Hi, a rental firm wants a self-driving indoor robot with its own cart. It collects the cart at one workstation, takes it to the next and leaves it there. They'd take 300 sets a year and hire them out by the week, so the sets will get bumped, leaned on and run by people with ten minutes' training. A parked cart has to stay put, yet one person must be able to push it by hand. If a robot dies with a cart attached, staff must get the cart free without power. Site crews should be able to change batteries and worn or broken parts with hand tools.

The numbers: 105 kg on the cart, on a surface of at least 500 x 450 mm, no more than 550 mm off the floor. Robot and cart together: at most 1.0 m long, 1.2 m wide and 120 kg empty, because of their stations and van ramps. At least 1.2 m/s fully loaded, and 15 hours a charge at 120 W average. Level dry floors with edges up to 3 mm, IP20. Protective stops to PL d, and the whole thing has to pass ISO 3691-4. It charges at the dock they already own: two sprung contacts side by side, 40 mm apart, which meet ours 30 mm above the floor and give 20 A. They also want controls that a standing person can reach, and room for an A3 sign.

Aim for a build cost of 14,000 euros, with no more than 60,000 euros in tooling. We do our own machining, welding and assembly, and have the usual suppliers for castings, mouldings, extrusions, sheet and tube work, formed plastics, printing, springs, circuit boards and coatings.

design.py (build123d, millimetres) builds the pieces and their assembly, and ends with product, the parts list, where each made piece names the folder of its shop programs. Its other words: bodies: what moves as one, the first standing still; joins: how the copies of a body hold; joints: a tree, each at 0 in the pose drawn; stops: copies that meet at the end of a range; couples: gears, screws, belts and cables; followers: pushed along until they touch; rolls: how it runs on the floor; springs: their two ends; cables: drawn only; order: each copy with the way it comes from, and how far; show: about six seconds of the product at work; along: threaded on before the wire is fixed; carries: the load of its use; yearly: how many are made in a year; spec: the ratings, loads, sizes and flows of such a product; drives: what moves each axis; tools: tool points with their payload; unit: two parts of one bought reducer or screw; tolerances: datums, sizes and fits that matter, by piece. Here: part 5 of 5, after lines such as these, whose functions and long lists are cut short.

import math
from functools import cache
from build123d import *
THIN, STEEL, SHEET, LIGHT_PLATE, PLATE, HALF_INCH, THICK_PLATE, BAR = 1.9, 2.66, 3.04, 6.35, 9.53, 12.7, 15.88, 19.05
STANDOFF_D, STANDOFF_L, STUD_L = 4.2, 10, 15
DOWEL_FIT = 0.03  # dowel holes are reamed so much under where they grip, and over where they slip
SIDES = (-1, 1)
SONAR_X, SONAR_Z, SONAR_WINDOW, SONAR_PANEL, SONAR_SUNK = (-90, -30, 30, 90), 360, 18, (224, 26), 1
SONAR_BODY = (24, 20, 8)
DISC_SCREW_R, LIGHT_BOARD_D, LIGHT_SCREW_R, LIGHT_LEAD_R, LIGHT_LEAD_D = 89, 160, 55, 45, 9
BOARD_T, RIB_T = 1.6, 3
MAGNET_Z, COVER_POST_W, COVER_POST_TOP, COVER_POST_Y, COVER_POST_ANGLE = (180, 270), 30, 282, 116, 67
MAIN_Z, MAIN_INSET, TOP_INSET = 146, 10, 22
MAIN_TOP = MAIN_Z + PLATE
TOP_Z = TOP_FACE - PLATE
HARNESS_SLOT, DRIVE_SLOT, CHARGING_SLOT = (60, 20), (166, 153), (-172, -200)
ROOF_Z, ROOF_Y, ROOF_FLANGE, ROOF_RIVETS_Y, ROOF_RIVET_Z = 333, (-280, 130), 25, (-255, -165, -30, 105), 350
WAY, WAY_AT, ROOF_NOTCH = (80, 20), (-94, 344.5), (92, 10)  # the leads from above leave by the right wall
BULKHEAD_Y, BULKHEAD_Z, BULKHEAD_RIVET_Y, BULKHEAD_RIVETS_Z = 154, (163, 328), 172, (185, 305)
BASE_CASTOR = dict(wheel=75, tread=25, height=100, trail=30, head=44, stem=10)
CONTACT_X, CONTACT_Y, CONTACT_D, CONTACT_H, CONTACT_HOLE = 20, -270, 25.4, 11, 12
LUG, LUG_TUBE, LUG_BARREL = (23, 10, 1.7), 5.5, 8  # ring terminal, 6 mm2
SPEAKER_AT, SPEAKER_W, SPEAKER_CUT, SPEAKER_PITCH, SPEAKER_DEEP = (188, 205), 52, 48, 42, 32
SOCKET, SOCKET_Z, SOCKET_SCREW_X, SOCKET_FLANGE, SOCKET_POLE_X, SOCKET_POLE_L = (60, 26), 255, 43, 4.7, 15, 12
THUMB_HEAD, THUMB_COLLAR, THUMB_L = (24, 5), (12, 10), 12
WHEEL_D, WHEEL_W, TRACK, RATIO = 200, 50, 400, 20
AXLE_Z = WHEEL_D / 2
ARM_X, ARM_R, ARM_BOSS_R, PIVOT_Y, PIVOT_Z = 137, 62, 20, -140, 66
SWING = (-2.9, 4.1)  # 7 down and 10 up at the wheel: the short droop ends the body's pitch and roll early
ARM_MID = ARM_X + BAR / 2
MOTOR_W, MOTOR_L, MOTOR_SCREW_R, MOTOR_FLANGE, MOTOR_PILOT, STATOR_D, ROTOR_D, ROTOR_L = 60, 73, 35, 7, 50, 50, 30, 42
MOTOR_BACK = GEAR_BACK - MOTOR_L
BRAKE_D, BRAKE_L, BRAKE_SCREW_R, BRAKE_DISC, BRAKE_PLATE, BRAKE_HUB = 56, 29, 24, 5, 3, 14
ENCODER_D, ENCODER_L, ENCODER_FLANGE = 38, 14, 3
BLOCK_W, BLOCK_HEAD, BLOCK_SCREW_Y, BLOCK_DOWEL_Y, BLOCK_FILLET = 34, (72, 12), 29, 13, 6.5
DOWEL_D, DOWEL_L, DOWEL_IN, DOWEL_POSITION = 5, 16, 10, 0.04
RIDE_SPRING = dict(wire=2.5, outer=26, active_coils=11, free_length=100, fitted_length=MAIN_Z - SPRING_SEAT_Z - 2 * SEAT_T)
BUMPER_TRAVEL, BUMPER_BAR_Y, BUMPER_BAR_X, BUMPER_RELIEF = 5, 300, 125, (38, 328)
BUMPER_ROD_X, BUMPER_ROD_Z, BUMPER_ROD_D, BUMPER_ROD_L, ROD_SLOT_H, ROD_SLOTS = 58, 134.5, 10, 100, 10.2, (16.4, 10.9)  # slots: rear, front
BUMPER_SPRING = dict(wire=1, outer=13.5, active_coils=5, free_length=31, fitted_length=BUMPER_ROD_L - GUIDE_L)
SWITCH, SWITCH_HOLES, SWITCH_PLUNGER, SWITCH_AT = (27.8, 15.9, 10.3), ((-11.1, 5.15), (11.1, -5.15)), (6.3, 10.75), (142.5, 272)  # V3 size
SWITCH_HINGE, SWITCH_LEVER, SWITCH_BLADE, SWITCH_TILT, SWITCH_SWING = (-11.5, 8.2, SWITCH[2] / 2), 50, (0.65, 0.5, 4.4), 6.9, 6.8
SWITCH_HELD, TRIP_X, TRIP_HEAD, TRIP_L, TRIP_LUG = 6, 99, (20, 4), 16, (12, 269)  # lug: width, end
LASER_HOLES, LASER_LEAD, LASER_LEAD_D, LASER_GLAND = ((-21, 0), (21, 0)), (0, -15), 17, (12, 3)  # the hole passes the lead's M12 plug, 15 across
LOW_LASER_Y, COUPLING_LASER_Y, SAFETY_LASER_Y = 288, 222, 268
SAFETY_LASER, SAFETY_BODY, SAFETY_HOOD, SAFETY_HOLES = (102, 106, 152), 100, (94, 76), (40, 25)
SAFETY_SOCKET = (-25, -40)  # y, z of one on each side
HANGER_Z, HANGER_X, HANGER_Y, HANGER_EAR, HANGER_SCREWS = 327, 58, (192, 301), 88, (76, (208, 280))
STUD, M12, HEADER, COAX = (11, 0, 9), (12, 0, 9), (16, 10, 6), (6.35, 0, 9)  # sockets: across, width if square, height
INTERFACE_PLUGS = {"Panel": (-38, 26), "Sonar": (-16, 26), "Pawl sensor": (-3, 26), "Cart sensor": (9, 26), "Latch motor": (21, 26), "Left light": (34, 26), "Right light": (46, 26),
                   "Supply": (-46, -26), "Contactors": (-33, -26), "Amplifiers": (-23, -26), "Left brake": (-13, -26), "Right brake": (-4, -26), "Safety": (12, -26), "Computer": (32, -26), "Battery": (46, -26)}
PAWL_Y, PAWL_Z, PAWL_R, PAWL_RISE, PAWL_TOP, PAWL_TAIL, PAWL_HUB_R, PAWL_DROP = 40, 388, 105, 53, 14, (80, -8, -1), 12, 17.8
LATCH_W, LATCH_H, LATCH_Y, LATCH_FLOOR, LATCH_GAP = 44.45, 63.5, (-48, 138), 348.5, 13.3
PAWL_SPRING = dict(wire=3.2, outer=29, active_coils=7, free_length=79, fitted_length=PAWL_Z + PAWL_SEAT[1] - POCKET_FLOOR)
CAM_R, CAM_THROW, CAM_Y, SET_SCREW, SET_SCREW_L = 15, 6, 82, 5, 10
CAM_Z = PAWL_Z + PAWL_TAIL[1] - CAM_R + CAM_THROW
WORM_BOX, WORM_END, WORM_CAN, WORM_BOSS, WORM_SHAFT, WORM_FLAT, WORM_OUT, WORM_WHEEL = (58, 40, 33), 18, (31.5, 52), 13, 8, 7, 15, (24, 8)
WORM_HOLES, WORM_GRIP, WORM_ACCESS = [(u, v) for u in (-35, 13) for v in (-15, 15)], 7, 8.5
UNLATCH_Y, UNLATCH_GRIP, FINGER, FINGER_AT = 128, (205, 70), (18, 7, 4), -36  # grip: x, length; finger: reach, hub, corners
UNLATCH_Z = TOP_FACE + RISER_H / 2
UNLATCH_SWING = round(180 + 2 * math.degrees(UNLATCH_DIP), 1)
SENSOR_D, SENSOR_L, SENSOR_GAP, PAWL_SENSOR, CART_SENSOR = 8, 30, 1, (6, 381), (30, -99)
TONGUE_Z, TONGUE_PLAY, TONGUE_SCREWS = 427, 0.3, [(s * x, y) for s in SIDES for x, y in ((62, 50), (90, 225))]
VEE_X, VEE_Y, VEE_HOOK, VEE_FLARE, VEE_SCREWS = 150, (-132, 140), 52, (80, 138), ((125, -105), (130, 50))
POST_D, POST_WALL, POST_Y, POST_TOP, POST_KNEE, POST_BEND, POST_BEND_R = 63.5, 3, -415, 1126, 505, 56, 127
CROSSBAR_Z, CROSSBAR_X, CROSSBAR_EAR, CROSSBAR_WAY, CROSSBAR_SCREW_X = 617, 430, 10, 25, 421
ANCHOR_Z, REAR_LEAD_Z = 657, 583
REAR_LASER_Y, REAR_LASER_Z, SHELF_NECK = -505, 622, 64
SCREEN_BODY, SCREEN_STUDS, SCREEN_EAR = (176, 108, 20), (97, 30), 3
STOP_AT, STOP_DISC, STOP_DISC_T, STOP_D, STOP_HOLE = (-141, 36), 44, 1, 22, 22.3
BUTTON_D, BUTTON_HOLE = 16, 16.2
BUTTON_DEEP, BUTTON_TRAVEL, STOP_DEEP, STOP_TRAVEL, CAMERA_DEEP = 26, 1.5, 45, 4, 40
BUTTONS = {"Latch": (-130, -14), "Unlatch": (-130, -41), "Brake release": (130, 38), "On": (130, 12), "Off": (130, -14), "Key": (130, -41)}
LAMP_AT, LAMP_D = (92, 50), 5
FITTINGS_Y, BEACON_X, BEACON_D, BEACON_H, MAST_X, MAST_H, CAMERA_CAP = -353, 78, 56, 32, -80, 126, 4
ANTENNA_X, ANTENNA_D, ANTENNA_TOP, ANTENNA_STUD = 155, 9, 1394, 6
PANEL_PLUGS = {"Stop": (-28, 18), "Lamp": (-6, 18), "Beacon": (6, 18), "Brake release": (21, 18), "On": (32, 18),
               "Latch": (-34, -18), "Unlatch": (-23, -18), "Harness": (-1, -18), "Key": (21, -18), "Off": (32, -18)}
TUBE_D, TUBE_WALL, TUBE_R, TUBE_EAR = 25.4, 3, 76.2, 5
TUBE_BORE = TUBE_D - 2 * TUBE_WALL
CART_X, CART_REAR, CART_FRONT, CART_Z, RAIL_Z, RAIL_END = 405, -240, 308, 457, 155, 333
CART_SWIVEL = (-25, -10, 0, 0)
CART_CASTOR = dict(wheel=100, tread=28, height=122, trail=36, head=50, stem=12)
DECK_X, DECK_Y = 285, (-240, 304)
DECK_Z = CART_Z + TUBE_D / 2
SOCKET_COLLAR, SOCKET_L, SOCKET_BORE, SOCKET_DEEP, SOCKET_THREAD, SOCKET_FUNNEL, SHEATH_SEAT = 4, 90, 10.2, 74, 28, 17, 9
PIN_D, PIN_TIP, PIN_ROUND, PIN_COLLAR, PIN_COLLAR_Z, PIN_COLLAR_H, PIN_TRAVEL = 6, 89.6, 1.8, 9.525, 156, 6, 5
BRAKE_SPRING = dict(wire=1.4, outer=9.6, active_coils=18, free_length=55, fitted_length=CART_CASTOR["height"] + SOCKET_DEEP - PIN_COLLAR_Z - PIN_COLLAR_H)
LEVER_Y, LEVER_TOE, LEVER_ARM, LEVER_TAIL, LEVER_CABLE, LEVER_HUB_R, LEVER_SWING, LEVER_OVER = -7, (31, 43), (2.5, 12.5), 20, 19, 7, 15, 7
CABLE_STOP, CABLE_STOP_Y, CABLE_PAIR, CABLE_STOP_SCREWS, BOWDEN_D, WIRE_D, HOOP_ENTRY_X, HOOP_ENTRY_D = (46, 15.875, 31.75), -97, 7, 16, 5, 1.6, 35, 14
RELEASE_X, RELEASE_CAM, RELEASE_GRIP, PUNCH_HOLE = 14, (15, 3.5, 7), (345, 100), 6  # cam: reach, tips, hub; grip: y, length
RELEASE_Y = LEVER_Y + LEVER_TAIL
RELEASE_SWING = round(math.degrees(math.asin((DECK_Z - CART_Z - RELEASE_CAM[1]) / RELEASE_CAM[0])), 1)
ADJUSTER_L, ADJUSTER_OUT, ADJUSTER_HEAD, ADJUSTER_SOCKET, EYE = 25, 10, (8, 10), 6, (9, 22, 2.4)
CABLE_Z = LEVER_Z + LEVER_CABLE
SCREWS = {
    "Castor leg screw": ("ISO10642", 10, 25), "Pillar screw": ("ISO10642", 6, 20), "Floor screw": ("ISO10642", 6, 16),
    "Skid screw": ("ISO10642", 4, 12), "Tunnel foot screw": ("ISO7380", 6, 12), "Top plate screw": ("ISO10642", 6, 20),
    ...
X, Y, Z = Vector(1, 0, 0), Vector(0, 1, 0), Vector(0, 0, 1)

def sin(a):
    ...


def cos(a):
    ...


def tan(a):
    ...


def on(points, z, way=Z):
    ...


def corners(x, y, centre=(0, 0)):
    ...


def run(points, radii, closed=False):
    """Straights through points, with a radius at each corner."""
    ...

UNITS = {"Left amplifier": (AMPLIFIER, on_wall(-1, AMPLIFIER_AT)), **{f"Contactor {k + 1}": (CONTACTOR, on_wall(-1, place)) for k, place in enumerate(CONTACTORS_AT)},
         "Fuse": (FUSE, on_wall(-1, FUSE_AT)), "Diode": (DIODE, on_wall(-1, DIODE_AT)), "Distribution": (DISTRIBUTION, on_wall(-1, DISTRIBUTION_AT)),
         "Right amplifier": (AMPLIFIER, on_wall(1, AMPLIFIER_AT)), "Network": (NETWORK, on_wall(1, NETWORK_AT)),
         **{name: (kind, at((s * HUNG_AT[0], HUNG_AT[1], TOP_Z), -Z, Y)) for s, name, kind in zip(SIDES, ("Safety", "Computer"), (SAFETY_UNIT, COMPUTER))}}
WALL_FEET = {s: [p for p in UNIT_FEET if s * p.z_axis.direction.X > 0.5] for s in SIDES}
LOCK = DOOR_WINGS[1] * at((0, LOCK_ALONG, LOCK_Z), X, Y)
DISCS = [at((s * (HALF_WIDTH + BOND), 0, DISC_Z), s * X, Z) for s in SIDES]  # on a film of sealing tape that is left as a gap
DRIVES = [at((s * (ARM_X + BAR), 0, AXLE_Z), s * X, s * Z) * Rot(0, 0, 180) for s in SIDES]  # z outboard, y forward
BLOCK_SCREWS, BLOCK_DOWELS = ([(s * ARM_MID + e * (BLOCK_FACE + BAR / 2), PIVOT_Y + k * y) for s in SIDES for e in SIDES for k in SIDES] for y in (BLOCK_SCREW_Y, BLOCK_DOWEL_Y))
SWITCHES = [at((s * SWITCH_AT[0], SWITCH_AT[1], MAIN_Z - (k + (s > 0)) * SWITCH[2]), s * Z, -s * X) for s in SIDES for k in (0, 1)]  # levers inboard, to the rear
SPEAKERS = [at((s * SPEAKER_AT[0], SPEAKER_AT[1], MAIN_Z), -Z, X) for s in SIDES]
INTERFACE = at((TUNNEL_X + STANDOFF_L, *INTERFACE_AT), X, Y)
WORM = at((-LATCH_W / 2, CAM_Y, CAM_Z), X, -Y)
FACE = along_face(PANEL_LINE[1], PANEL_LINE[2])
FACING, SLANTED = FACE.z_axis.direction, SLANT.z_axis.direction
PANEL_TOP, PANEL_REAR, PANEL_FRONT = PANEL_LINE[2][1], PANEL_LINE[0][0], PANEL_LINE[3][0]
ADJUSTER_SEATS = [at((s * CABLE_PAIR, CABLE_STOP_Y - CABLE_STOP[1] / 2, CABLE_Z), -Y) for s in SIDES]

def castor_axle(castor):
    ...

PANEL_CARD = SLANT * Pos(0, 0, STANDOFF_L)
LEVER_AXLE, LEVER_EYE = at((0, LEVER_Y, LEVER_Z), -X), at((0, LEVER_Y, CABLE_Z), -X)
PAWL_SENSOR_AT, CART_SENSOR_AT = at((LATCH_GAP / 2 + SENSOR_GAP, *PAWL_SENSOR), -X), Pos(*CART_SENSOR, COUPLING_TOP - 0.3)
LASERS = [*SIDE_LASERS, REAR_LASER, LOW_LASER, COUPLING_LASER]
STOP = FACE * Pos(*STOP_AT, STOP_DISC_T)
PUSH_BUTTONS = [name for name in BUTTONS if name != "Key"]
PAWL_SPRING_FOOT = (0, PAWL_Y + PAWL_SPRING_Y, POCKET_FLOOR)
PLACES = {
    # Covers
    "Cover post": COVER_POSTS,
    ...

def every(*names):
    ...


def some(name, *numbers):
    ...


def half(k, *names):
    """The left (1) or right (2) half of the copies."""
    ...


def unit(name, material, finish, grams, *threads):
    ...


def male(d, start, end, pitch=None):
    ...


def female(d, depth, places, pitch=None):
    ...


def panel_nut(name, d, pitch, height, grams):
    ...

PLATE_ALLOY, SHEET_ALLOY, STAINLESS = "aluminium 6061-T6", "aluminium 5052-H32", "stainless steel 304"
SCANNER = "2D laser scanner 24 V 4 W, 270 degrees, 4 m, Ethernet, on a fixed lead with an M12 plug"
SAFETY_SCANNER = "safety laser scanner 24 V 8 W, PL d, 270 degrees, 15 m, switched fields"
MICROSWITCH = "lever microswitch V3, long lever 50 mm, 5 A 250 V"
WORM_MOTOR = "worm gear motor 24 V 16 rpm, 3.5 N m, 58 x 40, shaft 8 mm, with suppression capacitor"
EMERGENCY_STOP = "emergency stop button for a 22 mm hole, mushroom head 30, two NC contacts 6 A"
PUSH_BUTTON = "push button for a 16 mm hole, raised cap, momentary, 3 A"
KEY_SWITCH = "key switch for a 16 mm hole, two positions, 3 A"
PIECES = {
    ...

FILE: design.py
    "Battery": unit("lithium iron phosphate battery 25.6 V 90 Ah, with protection board, thermistor and RS-485 gauge", "ABS", "#26272a plastic", 23800),
    "Battery socket": unit("blind-mate battery connector, 2 poles 75 A, with signal contacts and floating flange", "PBT", "black plastic", 70),
    "Computer": unit("fanless navigation computer 24 V 25 W, cooled through its base, with gyro, radio and audio amplifier", "aluminium", "#303236 paint", 900),
    "Safety controller": unit("two-channel safety controller 24 V 5 W, PL d, with encoder inputs, safe stop 1, contactor monitoring and reset", "PBT", "#e6b800 plastic", 480),
    "Network switch": unit("Ethernet switch 24 V 3 W, nine M12 ports that also feed 24 V", "aluminium", "#303236 paint", 620),
    "Servo amplifier": unit("servo amplifier 24 V, 12 A, 40 A peak, with encoder output, quick-stop input, brake relay 2 A and safe torque off", "aluminium", "#27467e paint", 340),
    "Safety contactor": unit("safety contactor 80 A DC, coil 24 V 2 W with suppressor, force-guided mirror and auxiliary contacts", "PBT", "black plastic", 330),
    "Main fuse": unit("fuse holder with 40 A 32 V bolt-down MIDI fuse", "PBT", "red plastic", 60),
    "Charging diode": unit("ideal diode module 30 A 40 V, with 25 A fuse", "PBT", "black plastic", 80),
    "Distribution block": unit("distribution block 80 A, with 5 A fused outlets and a 15 A relay, coil 24 V", "PBT", "grey plastic", 340),
    "Laser scanner": unit(SCANNER, "aluminium", "#3f86c4 paint", 190, female(3, 8, on(LASER_HOLES, 0, -Z))),
    "Scanner window": unit(SCANNER, "PC", "black plastic", 60),
    "Safety scanner": unit(SAFETY_SCANNER, "aluminium", "#e6b800 paint", 1000, female(5, 11, on(corners(*SAFETY_HOLES), 0))),
    "Safety scanner window": unit(SAFETY_SCANNER, "PC", "black plastic", 200),
    "Sonar": unit("ultrasonic sonar sensor 5 V, 2 m", "PBT", "black plastic", 8),
    "Bumper switch": unit(MICROSWITCH, "PBT", "black plastic", 6),
    "Switch lever": unit(MICROSWITCH, STAINLESS, "stainless steel", 1),
    "Pawl sensor": unit("inductive proximity sensor M8 x 1, 24 V PNP, 2 mm", "stainless steel", "stainless steel", 12, male(SENSOR_D, 0, 4 - SENSOR_L, 1)),
    "Cart sensor": unit("photoelectric sensor M8 x 1, 24 V PNP, background suppression at 30 mm", "stainless steel", "stainless steel", 12, male(SENSOR_D, 0, 4 - SENSOR_L, 1)),
    "Sensor nut": panel_nut("lock nut M8x1 for a sensor, hexagon 13, 4 thick", SENSOR_D, 1, 4, 3),
    "Speaker": unit("loudspeaker 5 W, 8 ohm, square frame 52", "steel", "black paint", 110),
    "Latch motor": unit(WORM_MOTOR, "zinc", "zinc steel", 390, female(4, 6, on(WORM_HOLES, 0))),
    "Latch motor shaft": unit(WORM_MOTOR, "steel", "steel", 18),
    "Touchscreen": unit("7 inch colour touchscreen 800 x 480, 24 V 6 W, Ethernet", "glass", "#9db6d6 plastic", 420),
    "Emergency stop": unit(EMERGENCY_STOP, "PA6", "black plastic", 12, male(STOP_D, 0, -13, 1.5)),
    "Emergency stop head": unit(EMERGENCY_STOP, "PA6", "#d8261c plastic", 10),
    "Emergency stop contacts": unit(EMERGENCY_STOP, "PA6", "grey plastic", 26),
    "Ring nut": panel_nut("thin panel nut M22x1.5, hexagon 26, 5 thick", STOP_D, 1.5, 5, 8),
    "Button body": unit(PUSH_BUTTON, "stainless steel", "#3a3a3c plastic", 11, male(BUTTON_D, 0, -15, 1)),
    **{f"{name} button": unit(PUSH_BUTTON, "PC", f"{colour} plastic", 1) for name, colour in zip(PUSH_BUTTONS, ("#2f66b8", "#c4c6ca", "#d6a916", "#1f9a58", "#cf2a22"))},
    "Key switch": unit(KEY_SWITCH, "zinc", "chrome", 18, male(BUTTON_D, 0, -15, 1)),
    "Key barrel": unit(KEY_SWITCH, "brass", "chrome", 3),
    "Button nut": panel_nut("thin panel nut M16x1, hexagon 19, 2.5 thick, brass", BUTTON_D, 1, 2.5, 2.4),
    "Beacon": unit("LED beacon 24 V 1.5 W, 56 mm, stud M22", "PC", "#19d27a plastic", 55, male(STOP_D, 0, -14, 1.5)),
    "Antenna": unit("WLAN whip antenna 2.4 and 5 GHz, bulkhead stud M6 x 0.75", "TPE", "black plastic", 14, male(ANTENNA_STUD, 0, -12, 0.75)),
    "Antenna nut": panel_nut("thin panel nut M6x0.75, hexagon 10, 2 thick, brass", ANTENNA_STUD, 0.75, 2, 1),
    "Camera": unit("ceiling-light camera 24 V 2 W, Ethernet, in a tube cap", "aluminium", "black plastic", 120),
}

# ---- What moves
HANDS = {1: "left", 2: "right"}
ARM_PIECES = ("Swing arm", "Pivot shaft", "Gearbox housing", "Input bearing", "Output bearing", "Output seal", "Gearbox screw", "Motor housing", "Motor stator", "Motor screw", "Brake body", "Encoder body", "Brake screw")
CART_FRAME = ("Rear hoop", "Front hoop", "Cart rail", "Deck tube", "Deck sleeve", "Leg bracket", "Leg socket", "Castor boss")
CART_FITTINGS = ("Rail plug", "Band clamp", "Release block", "Braked castor head", "Cart castor head", "Brake spring", "Cart deck", "Deck screw", "Cart plate", "Cart spacer", "Cart plate screw",
                 "Docking target", "Target screw", "Leg bracket screw", "Lever pivot", "Pivot washer", "Lever post", "Cable stop", "Brake mount screw", "Cable adjuster", "Adjuster nut")
SWIVELS = [(f"{kind.lower()} castor {k + 1}", kind, k + 1, place, size, body) for kind, size, body in (("Base", BASE_CASTOR, "base"), ("Braked", CART_CASTOR, "cart"), ("Cart", CART_CASTOR, "cart"))
           for k, place in enumerate(PLACES[f"{kind} castor head"])]
CART_RUN = 700

BODIES = {
    "base": ["Main plate-1"],
    **{f"{hand} arm": half(k, *ARM_PIECES) + some("Spring seat", k) + some("Spring seat screw", k) for k, hand in HANDS.items()},
    **{f"{hand} wheel": half(k, "Gearbox output", "Wheel hub", "Tyre", "Wheel screw") for k, hand in HANDS.items()},
    **{f"{hand} rotor": half(k, "Gearbox input", "Motor rotor", "Brake disc", "Encoder disc") for k, hand in HANDS.items()},
    "bumper": every("Bumper bar", "Bumper cover", "Slot floor", "Bumper rod", "Trip screw", "Trip nut"),
    **{f"switch lever {k + 1}": [copy] for k, copy in enumerate(every("Switch lever"))},
    "door lock": every("Door lock cam"),
    "latch cam": every("Latch cam", "Cam set screw", "Cam shaft", "Latch motor shaft"),
    "pawl": every("Pawl", "Pawl bush"),
    "unlatch lever": every("Unlatch rod", "Unlatch finger", "Unlatch pin"),
    "stop button": every("Emergency stop head"),
    "key": every("Key barrel"),
    **{f"{name} button".lower(): every(f"{name} button") for name in PUSH_BUTTONS},
    "cart": every(*CART_FRAME, *CART_FITTINGS),
    "brake lever": every("Brake lever", "Cable eye", "Cable eye screw", "Cable eye nut"),
    "hand release": every("Release rod", "Release cam", "Release pin"),
    **{f"{hand} brake pin": some("Brake pin", k) for k, hand in HANDS.items()},
    **{f"{name} {part}": some(f"{kind} castor {part}", k) for name, kind, k, *_ in SWIVELS for part in ("fork", "wheel")},
}


def joint(name, kind, parent, point, axis, span=None, moves=None, **more):
    return {"name": name, "type": kind, "on": parent, "moves": moves or name, "at": point, "axis": axis, **({"range": span} if span else {}), **more}


JOINTS = [
    *[j for s, hand in zip(SIDES, HANDS.values()) for j in (
        joint(f"{hand} suspension", "hinge", "base", (s * ARM_MID, PIVOT_Y, PIVOT_Z), X, list(SWING), f"{hand} arm", holds_by="load"),  # sprung against the floor
        joint(f"{hand} wheel", "hinge", f"{hand} arm", (s * TRACK / 2, 0, AXLE_Z), -X),
        joint(f"{hand} rotor", "hinge", f"{hand} arm", (s * ARM_X, 0, AXLE_Z), -X))],
    joint("bumper", "slide", "base", (0, BUMPER_BAR_Y, BUMPER_ROD_Z), -Y, [0, BUMPER_TRAVEL]),  # a knock on a corner swings it by 2.5 degrees instead
    *[joint(f"switch lever {k + 1}", "hinge", "base", (p * Pos(SWITCH_HINGE)).position, -p.z_axis.direction, [-SWITCH_HELD, SWITCH_SWING - SWITCH_HELD]) for k, p in enumerate(SWITCHES)],
    joint("door lock", "hinge", "base", LOCK.position, -LOCK.z_axis.direction, [0, 90], holds_by=["Door lock cam-1", "Door lock-1"]),  # by its tumblers
    joint("latch cam", "hinge", "base", (0, CAM_Y, CAM_Z), X, [0, 180]),  # no stops: the motor runs on a quarter turn after the pawl passes its sensor
    joint("pawl", "hinge", "base", (0, PAWL_Y, PAWL_Z), X, [0, PAWL_DROP]),
    joint("unlatch lever", "hinge", "base", (0, UNLATCH_Y, UNLATCH_Z), -X, [0, UNLATCH_SWING], holds_by=["Unlatch finger-1", "Pawl-1"]),
    joint("stop button", "slide", "base", STOP.position, -FACING, [0, STOP_TRAVEL]),  # it stays in until it is twisted
    joint("key", "hinge", "base", (FACE * Pos(BUTTONS["Key"])).position, -FACING, [0, 90]),
    *[joint(f"{name} button".lower(), "slide", "base", place.position, -FACING, [0, BUTTON_TRAVEL]) for name, place in zip(PUSH_BUTTONS, PLACES["Button body"])],
    joint("cart", "slide", "base", (0, 0, TONGUE_Z), Y, [0, CART_RUN], after={"latch cam": 180}, comes_out=True),
    joint("brake lever", "hinge", "cart", LEVER_AXLE.position, X, [-LEVER_OVER, LEVER_SWING]),
    joint("hand release", "hinge", "cart", (RELEASE_X, RELEASE_Y, CART_Z), -Y, [-RELEASE_SWING, RELEASE_SWING], holds_by="hand"),
    *[joint(f"{hand} brake pin", "slide", "cart", place.position, Z, [-PIN_TRAVEL, PIN_TRAVEL * LEVER_OVER / LEVER_SWING]) for hand, place in zip(HANDS.values(), PLACES["Brake pin"])],
    *[j for name, _, _, place, size, body in SWIVELS for j in (
        joint(f"{name} swivel", "hinge", body, place.position, Z, moves=f"{name} fork"),
        joint(f"{name} wheel", "hinge", f"{name} fork", (place * castor_axle(size)).position, -place.y_axis.direction))],
]

STOPS = [
    *[{"joint": f"{hand} suspension", "at": end, "between": [f"Swing arm-{k}", f"Rubber buffer-{k + 1 + e}"]} for k, hand in HANDS.items() for e, end in zip(SIDES, SWING)],
    {"joint": "bumper", "at": 0, "between": ["Bumper rod-2", "Right bumper guide-1"]},
    {"joint": "bumper", "at": BUMPER_TRAVEL, "between": ["Bumper bar-1", "Right bumper guide-1"]},
    {"joint": "pawl", "at": 0, "between": ["Pawl-1", "Coupling plate-1"]},
    *[{"joint": "unlatch lever", "at": end, "between": ["Unlatch rod-1", "Top plate-1"]} for end in (0, UNLATCH_SWING)],
    *[{"joint": "hand release", "at": e * RELEASE_SWING, "between": ["Release cam-1", "Cart deck-1"]} for e in SIDES],
    {"joint": "cart", "at": 0, "between": ["Cart plate-1", "Right vee guide-1"]},
    *[{"joint": f"{hand} brake pin", "at": -PIN_TRAVEL, "between": [f"Brake pin-{k}", f"Braked castor wheel-{k}"]} for k, hand in HANDS.items()],
]


def spring(copy, place, size, first, second):
    return {"copy": copy, "from": [first, place.position], "to": [second, (place * Pos(0, 0, size["fitted_length"])).position]}


SPRINGS = [
    *[spring(f"Ride spring-{k}", PLACES["Ride spring"][k - 1], RIDE_SPRING, f"{hand} arm", "base") for k, hand in HANDS.items()],
    *[spring(f"Bumper spring-{k}", PLACES["Bumper spring"][k - 1], BUMPER_SPRING, "bumper", "base") for k in HANDS],
    spring("Pawl spring-1", Pos(PAWL_SPRING_FOOT), PAWL_SPRING, "base", "pawl"),
    *[spring(f"Brake spring-{k}", PLACES["Brake spring"][k - 1], BRAKE_SPRING, f"{hand} brake pin", "cart") for k, hand in HANDS.items()],
]


# ---- What holds
def join(kind, firsts, seconds):
    """Pairs two lists; the shorter one is shared out evenly."""
    n = max(len(firsts), len(seconds))
    return [[firsts[k * len(firsts) // n], seconds[k * len(seconds) // n], kind] for k in range(n)]


UNIT_STUDS = {-1: every("Unit stud")[:len(WALL_FEET[-1])], 1: every("Unit stud")[len(WALL_FEET[-1]):]}
MAGNET_COVERS = every("Left corner cover", "Right corner cover", *2 * ["Left side cover"], *2 * ["Right side cover"], "Rear top cover", "Front cover")
JOINS = [
    # TIG welds; the screen's studs are capacitor-discharge welded
    *join("weld", every("Rear skirt", "Nose skirt"), every("Floor plate")),
    *join("weld", every("Post plate", "Left crossbar arm", "Right crossbar arm", "Anchor sleeve", "Laser shelf") + some("Tube plug", 1), every("Post")),
    *join("weld", every("Laser shelf"), every("Left crossbar arm", "Right crossbar arm")),
    *join("weld", every("Strut"), every("Post plate")),
    *join("weld", every("Strut"), every("Left crossbar arm", "Right crossbar arm")),
    *join("weld", some("Tube plug", 2), every("Camera mast")),
    *join("weld", every("Panel cheek", "Screen stud"), every("Panel shell")),
    *join("weld", every("Cart rail", "Deck tube", "Leg bracket", "Leg socket"), every("Rear hoop")),
    *join("weld", every("Cart rail", "Deck tube"), every("Front hoop")),
    *join("weld", every("Castor boss"), every("Cart rail")),
    *join("weld", every("Deck sleeve"), every("Deck tube")),  # plug welds, dressed flush
    # Press fits and clinched parts
    *join("press", every("Pivot shaft"), every("Swing arm")),
    *join("press", every("Pivot bush"), every("Pivot block")),
    *join("press", every("Pawl bush"), every("Pawl")),
    *join("press", every("Pawl pin", "Cam bush"), every("Latch body")),
    *join("press", every("Unlatch pin"), every("Unlatch rod", "Unlatch finger")),
    *join("press", every("Runner nut"), every("Left tunnel wall", "Tunnel roof", "Tunnel roof", "Right tunnel wall")),
    *join("press", every("Tunnel nut"), every("Left tunnel wall", "Right tunnel wall")),
    *join("press", every("Block dowel"), every("Pivot block")),
    *join("press", every("Release pin"), every("Release rod")),
    *join("press", some("Release pin", 1), every("Release cam")),
    *join("press", UNIT_STUDS[-1], every("Left tunnel wall")),
    *join("press", UNIT_STUDS[1], every("Right tunnel wall")),
    *join("press", every("Sign nut", "Socket stud"), every("Panel tray", "Bulkhead")),
    *join("press", every("Standoff"), every("Right tunnel wall", "Panel tray")),
    *join("press", every("Rail plug"), every("Cart rail")),
    *join("press", every("Cable grommet"), every("Post", "Laser shelf")),  # pushed in by hand
    *join("clamp", every("Band clamp"), every("Rear hoop")),
    *join("press", every("Encoder disc"), every("Motor rotor")),  # it has a clamping hub
    # Methacrylate adhesive; the clamp's pad, the battery's stops, the overlays and the scanners' masks are self-adhesive
    *join("glue", every("Cover magnet"), [c for c in MAGNET_COVERS for _ in MAGNET_Z]),
    *join("glue", every("Door magnet"), every("Door cover")),
    *join("glue", every("Sonar"), every("Sonar panel")),
    *join("glue", every("Sonar panel", "Slot roof", "Slot floor", "Bumper bar", "Clamp pad", "Camera"), every("Rear top cover", "Front cover", "Bumper cover", "Bumper cover", "Battery clamp", "Camera mast")),
    *join("glue", every("Battery stop"), every("Bulkhead")),
    *join("glue", every("Wheel flap"), every("Left side cover", "Right side cover")),
    *join("glue", every("Light cap"), every("Light ring")),
    *join("glue", every("Fault lamp", "Left overlay", "Right overlay"), every("Panel shell")),
    *join("glue", every("Laser mask"), some("Laser scanner", 1, 2, 3)),
    # The covers pull off by hand
    *join("magnet", every("Cover magnet"), [c for c in every("Cover post") for _ in MAGNET_Z] + every("Cover clip")),
    *join("magnet", every("Door magnet"), every("Battery door")),
]

# ---- Electrics
# Battery rail, 25.6 V, 40 A fuse: battery > socket > main fuse > distribution block, whose minus bar takes all returns.
# Drive rail: distribution block > two safety contactors in series > its drive bar > two servo amplifiers (12 A, 40 A peak each), each with a motor and an encoder cable (5 V, Hall tracks).
# Charging, 20 A: plus contact > ideal diode with 25 A fuse > distribution block; minus contact > its minus bar. Off the dock the contacts are dead.
# Standby rail, 24 V, 5 A outlet: the interface board (3 A fuse) and through it the panel board. They make 5 V, 0.5 A, for their logic and the sonars.
# Switched rail, 24 V, three 5 A outlets behind the block's relay: computer, network switch and safety controller. On has the interface board close the relay; Off opens it once the computer is down.
# Stop rail, 24 V, 1.6 A: interface board > the auxiliary contacts of both contactors in series > the latch motor's H-bridge (0.6 A, limited to 1 A) and the brake rail.
# Brake rail, 24 V, 0.6 A: stop rail > the brake relays of both amplifiers in series > interface board > both brake coils (0.3 A each).
# An amplifier shuts its relay only while it holds torque. So the brakes are on before the drives are enabled, after a trip of either amplifier, and 0.5 s into each standstill.
# An amplifier that loses CAN makes a quick stop and then opens its relay. At each start the computer tries each brake with 0.4 N m of its motor, and does not drive if one slips.
# The safety controller feeds the contactor coils (0.1 A each) and the amplifiers' logic, quick-stop input and safe torque off, and picks the scanner's field by the speed from both encoders. It holds reversing to 0.3 m/s.
# The stop button's two contacts (each with its own test pulse), the safety scanner's two outputs and the four bumper switches (held shut at rest) each start a safe stop 1:
# the motors brake at 1 m/s2 into the battery, 0.91 m from full speed, in a field of 1.3 m. That is 86 N without a cart, and 200 N with the brakes; the rear castors stay down up to 267 N at least.
# At standstill, after 1.5 s at the latest, or at once if the encoders show that the ramp is not kept, it takes the torque off and drops both contactors.
# Then the drives lose their power, both brakes close and the latch stands still, with no software between. Only a fault or a loss of power closes the brakes at speed.
# It closes the contactors again only while their mirror contacts are shut and the stop rail is dead, and after the stop button or bumper only at a press of On.
# Brake release, held down, feeds the brake coils from the standby rail through a diode, with the computer off or on. The unlatch lever frees the cart without any power.
# The network switch feeds (24 V, 0.3 A each) and reads five scanners, camera and touchscreen, and reads the safety scanner. The computer has CAN to each amplifier, two speakers and two antennas.
# RS-485 joins computer, both boards and the battery's gauge. The interface board drives the light boards (60 mA each) and reads the pawl and cart sensors and the sonars;
# the panel board reads the buttons and the key switch and drives lamp and beacon.
# On both boards each kind of lead has a plug of its own series or pin count; leads that can be swapped have the same pin-out.
ROOF_LANES, PANEL_LEAD_DEEP, HARNESS_BEND = (WAY_AT[1] - 4, WAY_AT[1] + 4), 60, 3.1


def cable(d, points, finish="black rubber", body="base", end=None, radius=None):
    """Straights through points, bent to four diameters. With end, the last bend and straight move with that body."""
    edges = run(points, radius or 4 * d)
    through = [[body, e @ 0, e % 0] for e in edges] + [[body, edges[-1] @ 1, edges[-1] % 1]]
    for point in through[-2:] if end else []:
        point[0] = end
    return {"d": d, "finish": finish, "through": through}


def spot(frame, x=0, y=0, z=0):
    return (frame * Pos(x, y, z)).position


def out(unit, socket, length):
    """Straight out of a socket, with room for its plug."""
    if unit == "Board":
        place = INTERFACE * Pos(*INTERFACE_PLUGS[socket], BOARD_T)
    else:
        kind, place = UNITS[unit]
        x, y, (*_, height) = kind["sockets"][socket]
        place *= Pos(x, y, kind["size"][2] + height)
    return [place.position, spot(place, 0, 0, length)]


def lead(d, finish, first, second, *between, **more):
    """From one end's way out, by the points between, to the other's."""
    return cable(d, [*first, *between, *second[::-1]], finish, radius=HARNESS_BEND * d, **more)


def crossing(d, finish, first, second, y, z):
    """From side to side, ahead of the bulkhead and above the safety scanner's plane."""
    return lead(d, finish, first, second, *[(Vector(end[-1]).X, y, z) for end in (first, second)])


def down_post(x, dy):
    """Round the post's bend, to the roof of the battery tunnel."""
    turn = POST_BEND / 2
    leg = (POST_BEND_R - dy) * tan(turn / 2)
    first = Vector(x, POST_Y + dy, POST_KNEE + POST_BEND_R * tan(turn) - leg)
    second = first + Vector(0, sin(turn), -cos(turn)) * 2 * leg
    return [first, second, (x, second.Y + (second.Z - ROOF_LANES[1]) * tan(POST_BEND), ROOF_LANES[1])]


def by_way(d, finish, first, second, y, lane):
    """Along the roof, and out through the right wall to a socket."""
    y, z = WAY_AT[0] + y, ROOF_LANES[lane]
    return lead(d, finish, first, second, (Vector(first[-1]).X, y, z), (Vector(second[-1]).X, y, z))


def by_slot(x, y, z):
    """Down through a slot of the main plate, to the height z."""
    return [(x, y, MAIN_TOP + 28), (x, y, z)]


def to_drive(side, x, y, z, socket):
    """From a drive's socket, in a loop that follows the suspension, to the place x, y, z under the main plate."""
    reach, along = socket
    return [spot(DRIVES[side > 0], 0, reach, along), spot(DRIVES[side > 0], 0, 75, along), (side * x, 115, z - 20), (side * x, y, z)]


def from_pole(x, y, z=SOCKET_Z):
    return [(x, BULKHEAD_Y + SHEET + SOCKET_POLE_L, z), (x, y, z)]


def from_contact(k, y, z):
    """Under the main plate, between the castor and the drive's pivot, and up through the rear slot."""
    lug = PLACES["Ring terminal"][k]
    x = CHARGING_SLOT[0] + SIDES[k] * 10
    return [spot(lug, 13, 0, LUG_TUBE / 2), spot(lug, y - CONTACT_Y, 0, LUG_TUBE / 2), (lug.position.X, y, z), (x, y, z), (x, y, MAIN_TOP + 25)]


def from_switch(k, x, y):
    """Down and under the trip screw, back past the castor's leg, and up through the left slot."""
    tab = spot(SWITCHES[k], SWITCH[0] / 2 + 8, (-1.5, 4.5)[k % 2], SWITCH[2] / 2)
    side, low = math.copysign(1, tab.X), 108 + 5 * (k % 2)
    return [tab, (side * 111, tab.Y, tab.Z), (side * 111, tab.Y, low), (side * 104, 240, low), (side * 104, y + 12, tab.Z - 4), (-x, y, tab.Z - 8), (-x, y, MAIN_TOP + 28)]


def from_sonar(k, side):
    """A sonar's two leads leave it side by side, and pass under the tunnel walls' top flanges."""
    return [spot(PLACES["Sonar"][k], side * 5, 0, -SONAR_BODY[2] - deep) for deep in (0, 18)]


def from_scanner(k, length):
    return [spot(LASERS[k], *LASER_LEAD, -z) for z in (LASER_GLAND[1], length)]


def from_safety_scanner(side):
    return [(side * (SAFETY_LASER[0] / 2 + x), SAFETY_LASER_Y + SAFETY_SOCKET[0], HANGER_Z + SAFETY_SOCKET[1]) for x in (M12[2], 70)]


def into_post(x, dy):
    return [(x, POST_Y + dy, POST_TOP + 40)]


def panel_lead(name, start):
    """From the back of a fitting on the panel's face to its plug on the board."""
    end = spot(PANEL_CARD, *PANEL_PLUGS[name], BOARD_T)
    x, y, _ = (FACE.inverse() * Pos(end)).position
    return cable(2.5, [spot(FACE, *start), spot(FACE, *start[:2], -PANEL_LEAD_DEEP), spot(FACE, x, y, -PANEL_LEAD_DEEP), end])


def bowden(side, pin):
    """The PTFE-lined sheath sweeps from its adjuster into the rear hoop and down the leg, half a turn in all; the wire in it runs from the lever to the brake pin."""
    socket = spot(ADJUSTER_SEATS[side > 0], 0, 0, ADJUSTER_OUT + ADJUSTER_HEAD[1] - ADJUSTER_SOCKET)
    sheath = cable(BOWDEN_D, [socket, (socket.X, socket.Y - 7, CABLE_Z), (socket.X, socket.Y - 43, CART_Z), (socket.X, CART_REAR - (TUBE_BORE - BOWDEN_D) / 2, CART_Z),
                              (side * CART_X, CART_REAR, CART_Z), (side * CART_X, CART_REAR, CART_CASTOR["height"] + SOCKET_L - SHEATH_SEAT)], body="cart", radius=TUBE_R)
    wire = [["brake lever", spot(PLACES["Cable eye"][side > 0], EYE[1] - EYE[0] / 2, 0, EYE[2] / 2), -Y], ["cart", (socket.X, CABLE_STOP_Y + CABLE_STOP[1] / 2, CABLE_Z), -Y], *sheath["through"],
            [pin, (side * CART_X, CART_REAR, PIN_COLLAR_Z + 2), -Z]]
    return [sheath, {"d": WIRE_D, "finish": "stainless steel", "through": wire}]


BLACK, RED, ORANGE, GREY, YELLOW = (f"{colour} rubber" for colour in ("black", "red", "orange", "grey", "yellow"))
MOTOR_SOCKET, BRAKE_SOCKET, ENCODER_SOCKET = (MOTOR_W / 2 + 10, MOTOR_BACK + 20), (BRAKE_D / 2, MOTOR_BACK - 18), (ENCODER_D / 2 + 7, MOTOR_BACK - BRAKE_L - ENCODER_L / 2 - 1)

CABLES = [
    # Battery, fuse, contactors and amplifiers
    lead(6, RED, from_pole(-SOCKET_POLE_X, 190), out("Fuse", "In", 34), (-156, 190, 262)),
    lead(6, BLACK, from_pole(SOCKET_POLE_X, 196), out("Distribution", "Minus", 26), (-164, 196, 244)),
    lead(6, RED, out("Fuse", "Out", 26), out("Distribution", "Plus", 26)),
    lead(6, RED, out("Distribution", "Contactor", 48), out("Contactor 1", "In", 24)),
    lead(6, RED, out("Contactor 1", "Out", 22), out("Contactor 2", "In", 22)),
    lead(6, RED, out("Contactor 2", "Out", 24), out("Distribution", "Drives", 26)),
    lead(7, BLACK, out("Distribution", "Left amplifier", 74), out("Left amplifier", "Power", 50)),
    crossing(7, BLACK, out("Distribution", "Right amplifier", 42), out("Right amplifier", "Power", 46), 203, 240),
    # Charging contacts
    lead(4, BLACK, from_contact(0, -204, 108), out("Distribution", "Charge minus", 18), (-176, -190, 240)),
    lead(4, RED, from_contact(1, -204, 126), out("Diode", "In", 18)),
    lead(4, RED, out("Diode", "Out", 18), out("Distribution", "Charge plus", 18)),
    # Small supplies and buses
    lead(3, GREY, out("Distribution", "Safety", 34), out("Safety", "Supply", 26), (-184, 20, 270)),
    crossing(3, GREY, out("Distribution", "Computer", 30), out("Computer", "Supply", 42), 202, 260),
    crossing(4, GREY, out("Distribution", "Network", 30), out("Network", "Supply", 54), 206, 255),
    crossing(4, GREY, out("Distribution", "Board", 50), out("Board", "Supply", 34), 198, 295),
    lead(5, GREY, out("Computer", "Network", 52), out("Network", "Computer", 52)),
    lead(2.5, GREY, out("Computer", "Board", 28), out("Board", "Computer", 30)),
    lead(2.5, GREY, out("Computer", "Right amplifier", 24), out("Right amplifier", "Bus", 24)),
    crossing(2.5, GREY, out("Computer", "Left amplifier", 48), out("Left amplifier", "Bus", 24), 190, 270),
    lead(2.5, GREY, from_pole(0, 186, SOCKET_Z + 8), out("Board", "Battery", 46), (164, 186, 245)),
    # Stop circuit
    lead(3, YELLOW, out("Safety", "Contactor 1", 70), out("Contactor 1", "Coil", 34)),
    lead(3, YELLOW, out("Safety", "Contactor 2", 50), out("Contactor 2", "Coil", 26)),
    lead(3, YELLOW, out("Contactor 1", "Auxiliary", 30), out("Contactor 2", "Auxiliary", 26)),
    crossing(3, YELLOW, out("Contactor 2", "Auxiliary", 34), out("Board", "Contactors", 46), 202, 265),
    lead(2.5, YELLOW, out("Board", "Amplifiers", 58), out("Right amplifier", "Brake", 28)),
    crossing(2.5, YELLOW, out("Right amplifier", "Brake", 22), out("Left amplifier", "Brake", 24), 194, 280),
    lead(4, YELLOW, out("Safety", "Left amplifier", 38), out("Left amplifier", "Safety", 30)),
    crossing(4, YELLOW, out("Safety", "Right amplifier", 30), out("Right amplifier", "Safety", 30), 202, 255),
    crossing(4, YELLOW, out("Safety", "Board", 30), out("Board", "Safety", 42), 186, 240),
    lead(5, YELLOW, out("Safety", "Scanner", 32), from_safety_scanner(-1)),
    lead(2.5, YELLOW, from_switch(0, 142, 150), out("Safety", "Left bumper", 30)),
    lead(2.5, YELLOW, from_switch(1, 178, 147), out("Safety", "Left bumper", 74)),
    lead(2.5, YELLOW, from_switch(2, 170, 159), out("Safety", "Right bumper", 30)),
    lead(2.5, YELLOW, from_switch(3, 178, 156), out("Safety", "Right bumper", 58)),
    # Drives: motor, encoder and brake
    lead(6, ORANGE, out("Left amplifier", "Motor", 34), to_drive(-1, 66, 149, 116, MOTOR_SOCKET), *by_slot(-184, 149, 116), end="left arm"),
    lead(6, ORANGE, out("Right amplifier", "Motor", 38), to_drive(1, 66, 149, 128, MOTOR_SOCKET), *by_slot(148, 149, 128), end="right arm"),
    lead(4, GREY, out("Left amplifier", "Encoder", 30), to_drive(-1, 40, 153, 128, ENCODER_SOCKET), *by_slot(-144, 153, 128), end="left arm"),
    lead(4, GREY, out("Right amplifier", "Encoder", 38), to_drive(1, 40, 149, 116, ENCODER_SOCKET), *by_slot(164, 149, 116), end="right arm"),
    lead(3, BLACK, out("Board", "Left brake", 50), to_drive(-1, 36, 149, 112, BRAKE_SOCKET), (164, 60, 190), *by_slot(168, 149, 112), end="left arm"),
    lead(3, BLACK, out("Board", "Right brake", 46), to_drive(1, 52, 149, 120, BRAKE_SOCKET), (156, 60, 190), *by_slot(156, 149, 120), end="right arm"),
    # Scanners and speakers in the base, and the light discs, with slack to take the covers off
    lead(5, BLACK, from_safety_scanner(1), out("Network", "Safety scanner", 52), (168, 150, 280)),
    lead(5, BLACK, from_scanner(4, 28), out("Network", "Coupling scanner", 52), (216, 188, 300)),
    lead(5, BLACK, from_scanner(3, 24), out("Network", "Low scanner", 52), (60, 194, MAIN_TOP + 15), (60, 194, 250), (192, 194, 250)),
    crossing(2.5, BLACK, [spot(SPEAKERS[0], 0, 0, -SPEAKER_DEEP), spot(SPEAKERS[0], 0, 0, -SPEAKER_DEEP - 11), (-198, 140, MAIN_TOP + 33), (-198, 140, 240)], out("Computer", "Left speaker", 24), 190, 275),
    lead(2.5, BLACK, [spot(SPEAKERS[1], 0, 0, -SPEAKER_DEEP), spot(SPEAKERS[1], 0, 0, -SPEAKER_DEEP - 11), (186, 140, MAIN_TOP + 33)], out("Computer", "Right speaker", 24)),

    crossing(2.5, BLACK, out("Board", "Left light", 30), [spot(DISCS[0], LIGHT_LEAD_R, 0, z) for z in (BOARD_T, -28)], 190, 300),
    lead(2.5, BLACK, out("Board", "Right light", 30), [spot(DISCS[1], LIGHT_LEAD_R, 0, z) for z in (BOARD_T, -56)], (208, 100, 250)),
    # Sonars, one after the other, and the latch
    *[lead(2.5, BLACK, from_sonar(k, 1), from_sonar(k + 1, -1)) for k in range(len(SONAR_X) - 1)],
    by_way(2.5, BLACK, [*from_sonar(3, 1), (78, ROOF_Y[0] + 20, ROOF_LANES[1])], out("Board", "Sonar", 42), -33, 0),
    by_way(3, BLACK, [spot(PAWL_SENSOR_AT, 0, 0, -SENSOR_L - z) for z in (0, 11)] + [(48, -25, TOP_Z - 12)], out("Board", "Pawl sensor", 34), 9, 0),
    by_way(3, BLACK, [spot(CART_SENSOR_AT, 0, 0, -SENSOR_L - z) for z in (0, 11)], out("Board", "Cart sensor", 42), 6, 0),
    by_way(3, BLACK, [spot(WORM, WORM_END - WORM_BOX[0] - WORM_CAN[1] + 8, 0, z) for z in ((WORM_CAN[0] - WORM_BOX[2]) / 2, 45)] + [(40, 130, ROOF_LANES[1] + 4), (72, 90, ROOF_LANES[1])],
           out("Board", "Latch motor", 34), 33, 0),
    # Down the post: three scanners, harness, screen, camera and antennas
    by_way(5, BLACK, [*from_scanner(0, 80), (-100, POST_Y, CROSSBAR_Z), (-15, POST_Y, CROSSBAR_Z), *down_post(-15, 0)], out("Network", "Left scanner", 72), 9, 1),
    cable(5, [*from_scanner(1, 80), (100, POST_Y, CROSSBAR_Z), (15, POST_Y, CROSSBAR_Z),
              *down_post(15, 0), *[(x, WAY_AT[0] - 18, ROOF_LANES[0]) for x in (15, 208)], *out("Network", "Right scanner", 52)[::-1]], radius=16),
    by_way(5, BLACK, [*from_scanner(2, REAR_LASER_Z - REAR_LEAD_Z), (0, POST_Y - 9, REAR_LEAD_Z), *down_post(0, -9)], out("Network", "Rear scanner", 56), -30, 1),
    by_way(6, GREY, [*[spot(PANEL_CARD, *PANEL_PLUGS["Harness"], z) for z in (BOARD_T, 42)], (0, POST_Y + 8, POST_TOP + 25), *down_post(0, 8)], out("Board", "Panel", 46), -12, 0),
    by_way(5, BLACK, [*[spot(FACE, 0, -35, z) for z in (-THIN - SCREEN_BODY[2], -42)], (8, POST_Y - 7, POST_TOP + 25), *down_post(8, -7)], out("Network", "Screen", 64), -9, 1),
    by_way(4, BLACK, [*[(MAST_X, FITTINGS_Y, PANEL_TOP + z) for z in (MAST_H - CAMERA_DEEP, -45)], *into_post(-8, -7), *down_post(-8, -7)], out("Network", "Camera", 50), -6, 0),
    by_way(3, BLACK, [*[(-ANTENNA_X, FITTINGS_Y, PANEL_TOP - z) for z in (12, 55)], *into_post(-8, 7), *down_post(-8, 7)], [*out("Computer", "Left antenna", 26), (224, 0, 330)], 0, 1),
    by_way(3, BLACK, [*[(ANTENNA_X, FITTINGS_Y, PANEL_TOP - z) for z in (12, 55)], *into_post(8, 7), *down_post(8, 7)], [*out("Computer", "Right antenna", 26), (208, 40, 320)], -30, 0),
    # Inside the panel
    *[panel_lead(name, (*place, STOP_DISC_T - BUTTON_DEEP)) for name, place in BUTTONS.items()],
    panel_lead("Stop", (*STOP_AT, STOP_DISC_T - STOP_DEEP)),
    panel_lead("Lamp", (*LAMP_AT, -THIN - 5)),
    cable(2.5, [(BEACON_X, FITTINGS_Y, PANEL_TOP - 14), (BEACON_X, FITTINGS_Y, PANEL_TOP - 40), *[spot(PANEL_CARD, *PANEL_PLUGS["Beacon"], z) for z in (25, BOARD_T)]]),
    *bowden(-1, "left brake pin"), *bowden(1, "right brake pin"),
]


# ---- Order of assembly. Weldments are coated before anything is screwed to them, and each cable is laid as its ends go in
def put(names, way=Z, travel=60):
    return [{"put": names, "from": way, "travel": travel}]


def fit(names, sense=1, travel=None):
    """Screws, nuts and the like, each along its own axis."""
    steps = {}
    for copy in names:
        name, _, k = copy.rpartition("-")
        way = PLACES[name][int(k) - 1].z_axis.direction * sense
        steps.setdefault(tuple(round(v, 4) for v in way), put([], way, travel or SCREWS.get(name, (0, 0, 10))[2] + 2)[0])["put"].append(copy)
    return list(steps.values())


def built(name, steps, way=Z, travel=200, **more):
    """Built on the bench, then fitted as one."""
    return [{"group": name, "steps": sum(steps, [])}, {"put": [f"@{name}"], **(more or {"from": way, "travel": travel})}]


def drive_steps(k):
    out = SIDES[k - 1] * X
    return [put(half(k, "Swing arm")), put(half(k, "Pivot shaft"), out),
            put(half(k, "Gearbox housing", "Gearbox output", "Gearbox input", "Input bearing", "Output bearing", "Output seal"), out), fit(half(k, "Gearbox screw")),
            put(half(k, "Motor housing", "Motor stator", "Motor rotor"), -out), fit(half(k, "Motor screw")),
            put(half(k, "Brake body", "Brake disc"), -out), put(half(k, "Encoder body", "Encoder disc"), -out), fit(half(k, "Brake screw")),
            put(some("Spring seat", k)), fit(some("Spring seat screw", k)), put(half(k, "Ride spring")),
            put(half(k, "Wheel hub", "Tyre"), out), fit(half(k, "Wheel screw")),
            *[built(f"pivot block {n}", [put(some("Pivot block", n)), fit(some("Pivot bush", n), travel=20), fit(some("Block dowel", 2 * n - 1, 2 * n))], e * X, 30) for e, n in zip(SIDES, (2 * k - 1, 2 * k))]]


def runner_steps(k):
    numbers = range(3 * k - 2, 3 * k + 1)
    return fit(some("Runner nut", *numbers)) + fit(some("Battery runner", k)) + fit(some("Runner screw", *numbers))


def magnets(cover):
    return fit([a for a, b, kind in JOINS if "magnet" in a and b == f"{cover}-1"], -1)


def side_cover_steps(k, cover):
    out = SIDES[k - 1] * X
    return [put(every(cover)), magnets(cover), fit(half(k, "Wheel flap"), -1), put(half(k, "Light board"), out), fit(half(k, "Light board screw")), fit(half(k, "Light board nut")),
            put(half(k, "Light ring"), out), fit(half(k, "Light ring screw")), put(half(k, "Light cap"), out)]


def scanner_steps(k, way):
    return [put(some("Laser scanner", k) + some("Scanner window", k), way), fit(some("Laser screw", 2 * k - 1, 2 * k)),
            put(some("Laser mask", k), way), put(some("Laser guard", k), way, 100), fit(some("Guard screw", *range(3 * k - 2, 3 * k + 1)))]


def castors(kind):
    return sum((put([f"{kind} castor {part}-{k + 1}" for part in ("head", "fork", "wheel")], -Z, 130) for k in range(len(PLACES[f"{kind} castor head"]))), [])


ORDER = sum([
    put(every("Main plate")), put(every("Castor leg"), -Z), fit(every("Castor leg screw")),
    put(every("Speaker"), -Z), fit(every("Speaker screw")), put(every("Harness grommet")),
    put(every("Left bumper guide", "Right bumper guide"), -Z), fit(every("Bumper guide screw")),
    *[put(some("Bumper switch", k) + some("Switch lever", k), -Z) for k in range(1, 5)], fit(every("Switch screw")),
    put(some("Laser scanner", 4) + some("Scanner window", 4), -Z), fit(every("Low laser screw")),
    put(every("Bumper spring"), Y, 80),
    built("bumper", [put(every("Bumper cover")), put(every("Bumper bar", "Slot floor"), -Y, 120)], Y, 150), fit(every("Bumper rod"), travel=BUMPER_ROD_L + 15),
    *[built(f"{hand} trip", [put(some("Trip screw", k)), put(some("Trip nut", k), Y)], -Y, TRIP_L + 2) for k, hand in HANDS.items()],
    put(some("Rubber buffer", 3, 4) + some("Spring seat", 3, 4), -Z), fit(some("Spring seat screw", 3, 4)),
    *[built(f"{hand} drive", drive_steps(k), -Z) + fit(half(k, "Pivot block screw")) for k, hand in HANDS.items()],
    put(every("Pillar"), -Z), fit(every("Pillar screw")),
    built("tunnel", [put(every("Right tunnel wall")), fit(half(2, "Tunnel nut")), fit(UNIT_STUDS[1] + half(1, "Standoff"), -1, 20), put(every("Grommet"), X, 10), runner_steps(4),
                     built("roof", [put(every("Tunnel roof")), runner_steps(2), runner_steps(3)], -X),
                     built("bulkhead", [put(every("Bulkhead")), fit(every("Socket stud"), -1, 20), fit(every("Battery stop"), -1), fit(every("Socket spacer"), travel=STUD_L), put(every("Battery socket"), Y),
                                        fit(every("Socket washer")), fit(every("Socket nut"))], -X), fit(half(2, "Tunnel rivet")),
                     built("left wall", [put(every("Left tunnel wall")), fit(half(1, "Tunnel nut")), fit(UNIT_STUDS[-1], -1, 20), runner_steps(1)], -X), fit(half(1, "Tunnel rivet"))], Z, 250),
    fit(every("Tunnel foot screw")),
    put(some("Servo amplifier", 1) + every("Safety contactor", "Main fuse", "Distribution block", "Charging diode"), -X, 20),
    put(some("Servo amplifier", 2) + every("Network switch", "Interface board"), X, 20), fit(every("Unit nut"), travel=14), fit(half(1, "Board screw")),
    put(every("Cover post")), fit(every("Cover post screw")[:12]),
    castors("Base"),
    built("floor", [put(every("Floor plate")), put(every("Rear skirt"), -Y, 250), put(every("Nose skirt"), Y, 250), put(some("Rubber buffer", 1, 2)),
                    built("contacts", [put(every("Contact block")), put(every("Charging contact"), -Z), put(every("Contact washer")), put(every("Ring terminal")), fit(every("Contact screw"))]),
                    fit(every("Contact block screw"))], -Z, 100),
    fit(every("Floor screw")),
    put(every("Battery"), -Y, 520),
    built("battery clamp", [put(every("Battery clamp")), put(every("Clamp pad"), Y)], -Y, 180), fit(every("Clamp screw"), travel=THUMB_L + 2),
    built("door", [put(every("Battery door")), put(every("Door lock"), LOCK.z_axis.direction), put(every("Door lock nut"), -LOCK.z_axis.direction, 20)],
          path=[(0, 0, 10), (0, -80, 0)]), put(every("Door lock cam"), LOCK.x_axis.direction, 50),  # the cam goes in with the door and is turned by its key
    built("top", [put(every("Top plate")), put(every("Cover clip"), -Z), fit(every("Cover post screw")[12:]), put(every("Computer", "Safety controller"), -Z), fit(every("Module screw")),
                  built("hanger", [put(every("Laser hanger")), put(some("Laser scanner", 5) + some("Scanner window", 5)), fit(every("Sunk laser screw")),
                                   put(every("Safety scanner", "Safety scanner window"), -Z), fit(every("Safety laser screw"))], -Z, 100), fit(every("Hanger screw"))], Z, 220),
    fit(every("Top plate screw")),
    put(some("Riser", 2)), put(some("Riser", 1)),
    built("coupling", [put(every("Coupling plate")), put(every("Left vee guide", "Right vee guide")), fit(every("Vee screw")), put(every("Skid")), fit(every("Skid screw")),
                       put(every("Cart sensor"), -Z), put(some("Sensor nut", 2), -Z),
                       built("latch", [put(every("Latch body")), fit(every("Cam bush"), travel=12), put(every("Latch motor", "Latch motor shaft"), -X), fit(every("Worm motor screw"), travel=LATCH_W + 5),
                                       put(every("Latch cam")), put(every("Cam shaft"), X), put(every("Cam set screw"), -Z, 30),
                                       put(every("Pawl spring")), built("pawl", [put(every("Pawl")), put(every("Pawl bush"), X)]),
                                       put(every("Pawl pin"), X), put(every("Pawl sensor"), X), put(some("Sensor nut", 1), X)], -Z, 80), fit(every("Latch screw")),
                       put(every("Right riser"), -Z), put(every("Unlatch finger"), Y, 60), put(every("Unlatch rod"), X, 230), put(every("Unlatch pin"), Z, 35)], Z, 100),
    put(every("Coupling washer")), fit(every("Coupling screw")),
    *[built(cover.lower(), side_cover_steps(k, cover), s * X, 100) for s, k, cover in zip(SIDES, HANDS, ("Left side cover", "Right side cover"))],
    *[built(cover.lower(), [put(every(cover)), magnets(cover)], way, 150) for cover, way in (("Left corner cover", -X), ("Right corner cover", X), ("Door cover", -Y))],
    built("front cover", [put(every("Front cover")), put(every("Slot roof"), -Y, 120), magnets("Front cover")], Y, 150),
    built("rear top cover", [put(every("Rear top cover")), built("sonars", [put(every("Sonar panel")), fit(every("Sonar"), -1)], -Y, 30), magnets("Rear top cover")], -Y, 180),
    built("post", [put(every("Post")), put(every("Anchor sleeve"), X, 70), put(every("Left crossbar arm"), -X), put(every("Right crossbar arm"), X), fit(every("Strut"), -1), put(every("Post plate"), -Z),
                   put(every("Laser shelf"), -Y), put(some("Tube plug", 1))], Z, 100),
    fit(every("Post plate screw")), fit(every("Anchor bolt")), put(every("Anchor nut"), X, 15), fit(every("Cable grommet"), travel=6),
    *[built(f"{hand} scanner", [put(some("Laser flange", k)), *scanner_steps(k, s * X)], s * X, 40) for s, (k, hand) in zip(SIDES, HANDS.items())],
    fit(every("Flange screw")), *scanner_steps(3, Z),
    built("tray", [put(every("Panel tray")), fit(half(2, "Standoff"), -1), fit(every("Sign nut")), put(every("Panel board"), SLANTED, 30), fit(half(2, "Board screw"))], Z, 30), fit(half(1, "Plug screw")),
    built("panel", [put(every("Panel shell")), fit(every("Screen stud")), put(some("Panel cheek", 1), -X), put(some("Panel cheek", 2), X),
                    built("mast", [put(every("Camera mast")), put(some("Tube plug", 2), -Z), put(every("Camera"))]), fit(half(2, "Plug screw")),
                    fit(every("Panel handle")), fit(every("Handle screw")), put(every("Beacon", "Antenna")), fit(every("Antenna nut") + some("Ring nut", 2), travel=16),
                    put(every("Fault lamp"), -FACING, 12), put(every("Touchscreen"), -FACING, 30), fit(every("Screen nut")),
                    put(every("Left overlay", "Right overlay"), FACING), *[put(some("Button body", k + 1) + every(f"{name} button"), FACING) for k, name in enumerate(PUSH_BUTTONS)],
                    put(every("Key switch", "Key barrel"), FACING), fit(every("Button nut"), travel=28),
                    put(every("Stop disc"), FACING), put(every("Emergency stop", "Emergency stop head"), FACING), fit(some("Ring nut", 1), travel=20),
                    put(every("Emergency stop contacts"), -FACING, 10)], Z, 160),
    fit(every("Panel screw")), put(every("Sign board"), Y), fit(every("Sign washer")), fit(every("Sign screw")),
    built("cart", [put(every("Rear hoop")), put(every("Band clamp"), -Z, 200), put(every("Leg socket"), -Z, 90), put(every("Leg bracket"), -Y, 80), fit(every("Leg bracket screw")),
                   put(every("Cart rail", "Deck tube"), Y), put(every("Front hoop"), Y, 420),
                   put(every("Deck sleeve")), put(every("Castor boss"), -Z), put(every("Rail plug"), Y),
                   put(every("Brake spring"), -Z, 80), put(every("Brake pin"), -Z), castors("Braked"), castors("Cart"),
                   put(every("Cart deck")), fit(every("Deck screw")), put(every("Cart spacer"), -Z),
                   built("cart plate", [put(every("Cart plate")), put(every("Lever post", "Cable stop", "Release block")), fit(every("Brake mount screw")), put(every("Pivot washer"), -X),
                                        built("lever", [put(every("Brake lever")), fit(every("Cable eye")), fit(every("Cable eye screw")), put(every("Cable eye nut"), X)]), put(every("Lever pivot"), -X),
                                        *[built(f"{hand} adjuster", [put(some("Cable adjuster", k)), put(some("Adjuster nut", k), Y)], -Y, 20) for k, hand in HANDS.items()],
                                        put(every("Docking target"), Y), fit(every("Target screw"))], -Z, 500),
                   fit(every("Cart plate screw")), [{"put": every("Release cam"), "path": [(-VEE_X, 0, 0), (0, 0, -CART_Z)]}],
                   built("release rod", [put(every("Release rod")), fit(some("Release pin", 2), travel=20)], Y, 320), fit(some("Release pin", 1), -1, 40)], path=[(0, 0, 25), (0, CART_RUN, 0)]),  # in use the robot drives under it with the pawl down
], [])

product = {
    "name": "Cart transporter, an autonomous mobile robot with its cart",
    "yearly": 300,
    "pieces": PIECES,
    "bodies": BODIES,
    "joins": JOINS,
    "joints": JOINTS,
    "stops": STOPS,
    "springs": SPRINGS,
    "couples": [
        *[{"follows": f"{hand} rotor", "drive": f"{hand} wheel", "ratio": RATIO, "between": [f"Gearbox input-{k}", f"Gearbox output-{k}"], "unit": True} for k, hand in HANDS.items()],
        *[{"follows": f"{hand} brake pin", "drive": "brake lever", "ratio": -PIN_TRAVEL / LEVER_SWING, "cable": True} for hand in HANDS.values()],
    ],
    "followers": [
        {"joint": "pawl", "between": ["Pawl-1", "Latch cam-1", "Unlatch finger-1"], "toward": -1},
        {"joint": "brake lever", "between": ["Brake lever-1", "Pawl-1", "Release cam-1"], "toward": 1},
        *[{"joint": f"switch lever {k + 1}", "between": [copy, f"Trip screw-{k // 2 + 1}"], "toward": -1} for k, copy in enumerate(every("Switch lever"))],
    ],
    "drives": [
        *[{"joint": f"{hand} wheel", "by": [f"Motor stator-{k}", f"Motor rotor-{k}"], "rated": 11.5, "peak": 34, "speed": 774, "brake": True} for k, hand in HANDS.items()],
        {"joint": "latch cam", "by": ["Latch motor-1", "Latch motor shaft-1"], "rated": 3.5, "peak": 5, "speed": 77},
    ],
    "rolls": {"along": Y, "wheels": [*[[f"{hand} wheel", f"Tyre-{k}"] for k, hand in HANDS.items()], *[[f"{name} wheel", f"{kind} castor wheel-{k}"] for name, kind, k, *_ in SWIVELS]]},
    "tools": [{"on": "Cart deck-1", "at": (0, sum(DECK_Y) / 2, DECK_Z + HALF_INCH), "payload_kg": 105}],
    "carries": [{"on": ["Cart deck-1"], "newtons": 1030}],
    "tolerances": {  # so that both dowels of a pivot block go in
        "Main plate": {"features": [{"at": (x, y, MAIN_Z + PLATE / 2), "d": DOWEL_D + DOWEL_FIT, "position": DOWEL_POSITION} for x, y in BLOCK_DOWELS]},
        "Pivot block": {"features": [{"at": (s * BLOCK_DOWEL_Y, MAIN_Z - PIVOT_Z - DOWEL_IN / 2, -BAR / 2), "d": DOWEL_D - DOWEL_FIT, "position": DOWEL_POSITION} for s in SIDES]},
    },
    "cables": CABLES,
    "order": ORDER,
    "show": [
        {"light": True, "seconds": 0.3},
        {"move": {f"braked castor {k} swivel": -CART_SWIVEL[k - 1] for k in HANDS}, "seconds": 0.3},
        {"move": {"roll": 600}, "seconds": 1.5},  # tows the cart to its station
        {"move": {"latch cam": 180}, "seconds": 0.7},  # the pawl drops, and the cart's brakes come on
        {"move": {"roll": 600 - CART_RUN, "cart": CART_RUN}, "seconds": 1.5},  # backs out
        {"move": {"roll": 600, "cart": 0}, "seconds": 1.5},  # drives under it again
        {"move": {"latch cam": 0}, "seconds": 0.7},
        {"move": {"roll": 0}, "seconds": 1.2},
    ],
    "spec": {"size": [1080, 905, None], "grams": 109000, "volts": 25.6, "watts": 120, "run_hours": 15, "ip": 20},
}
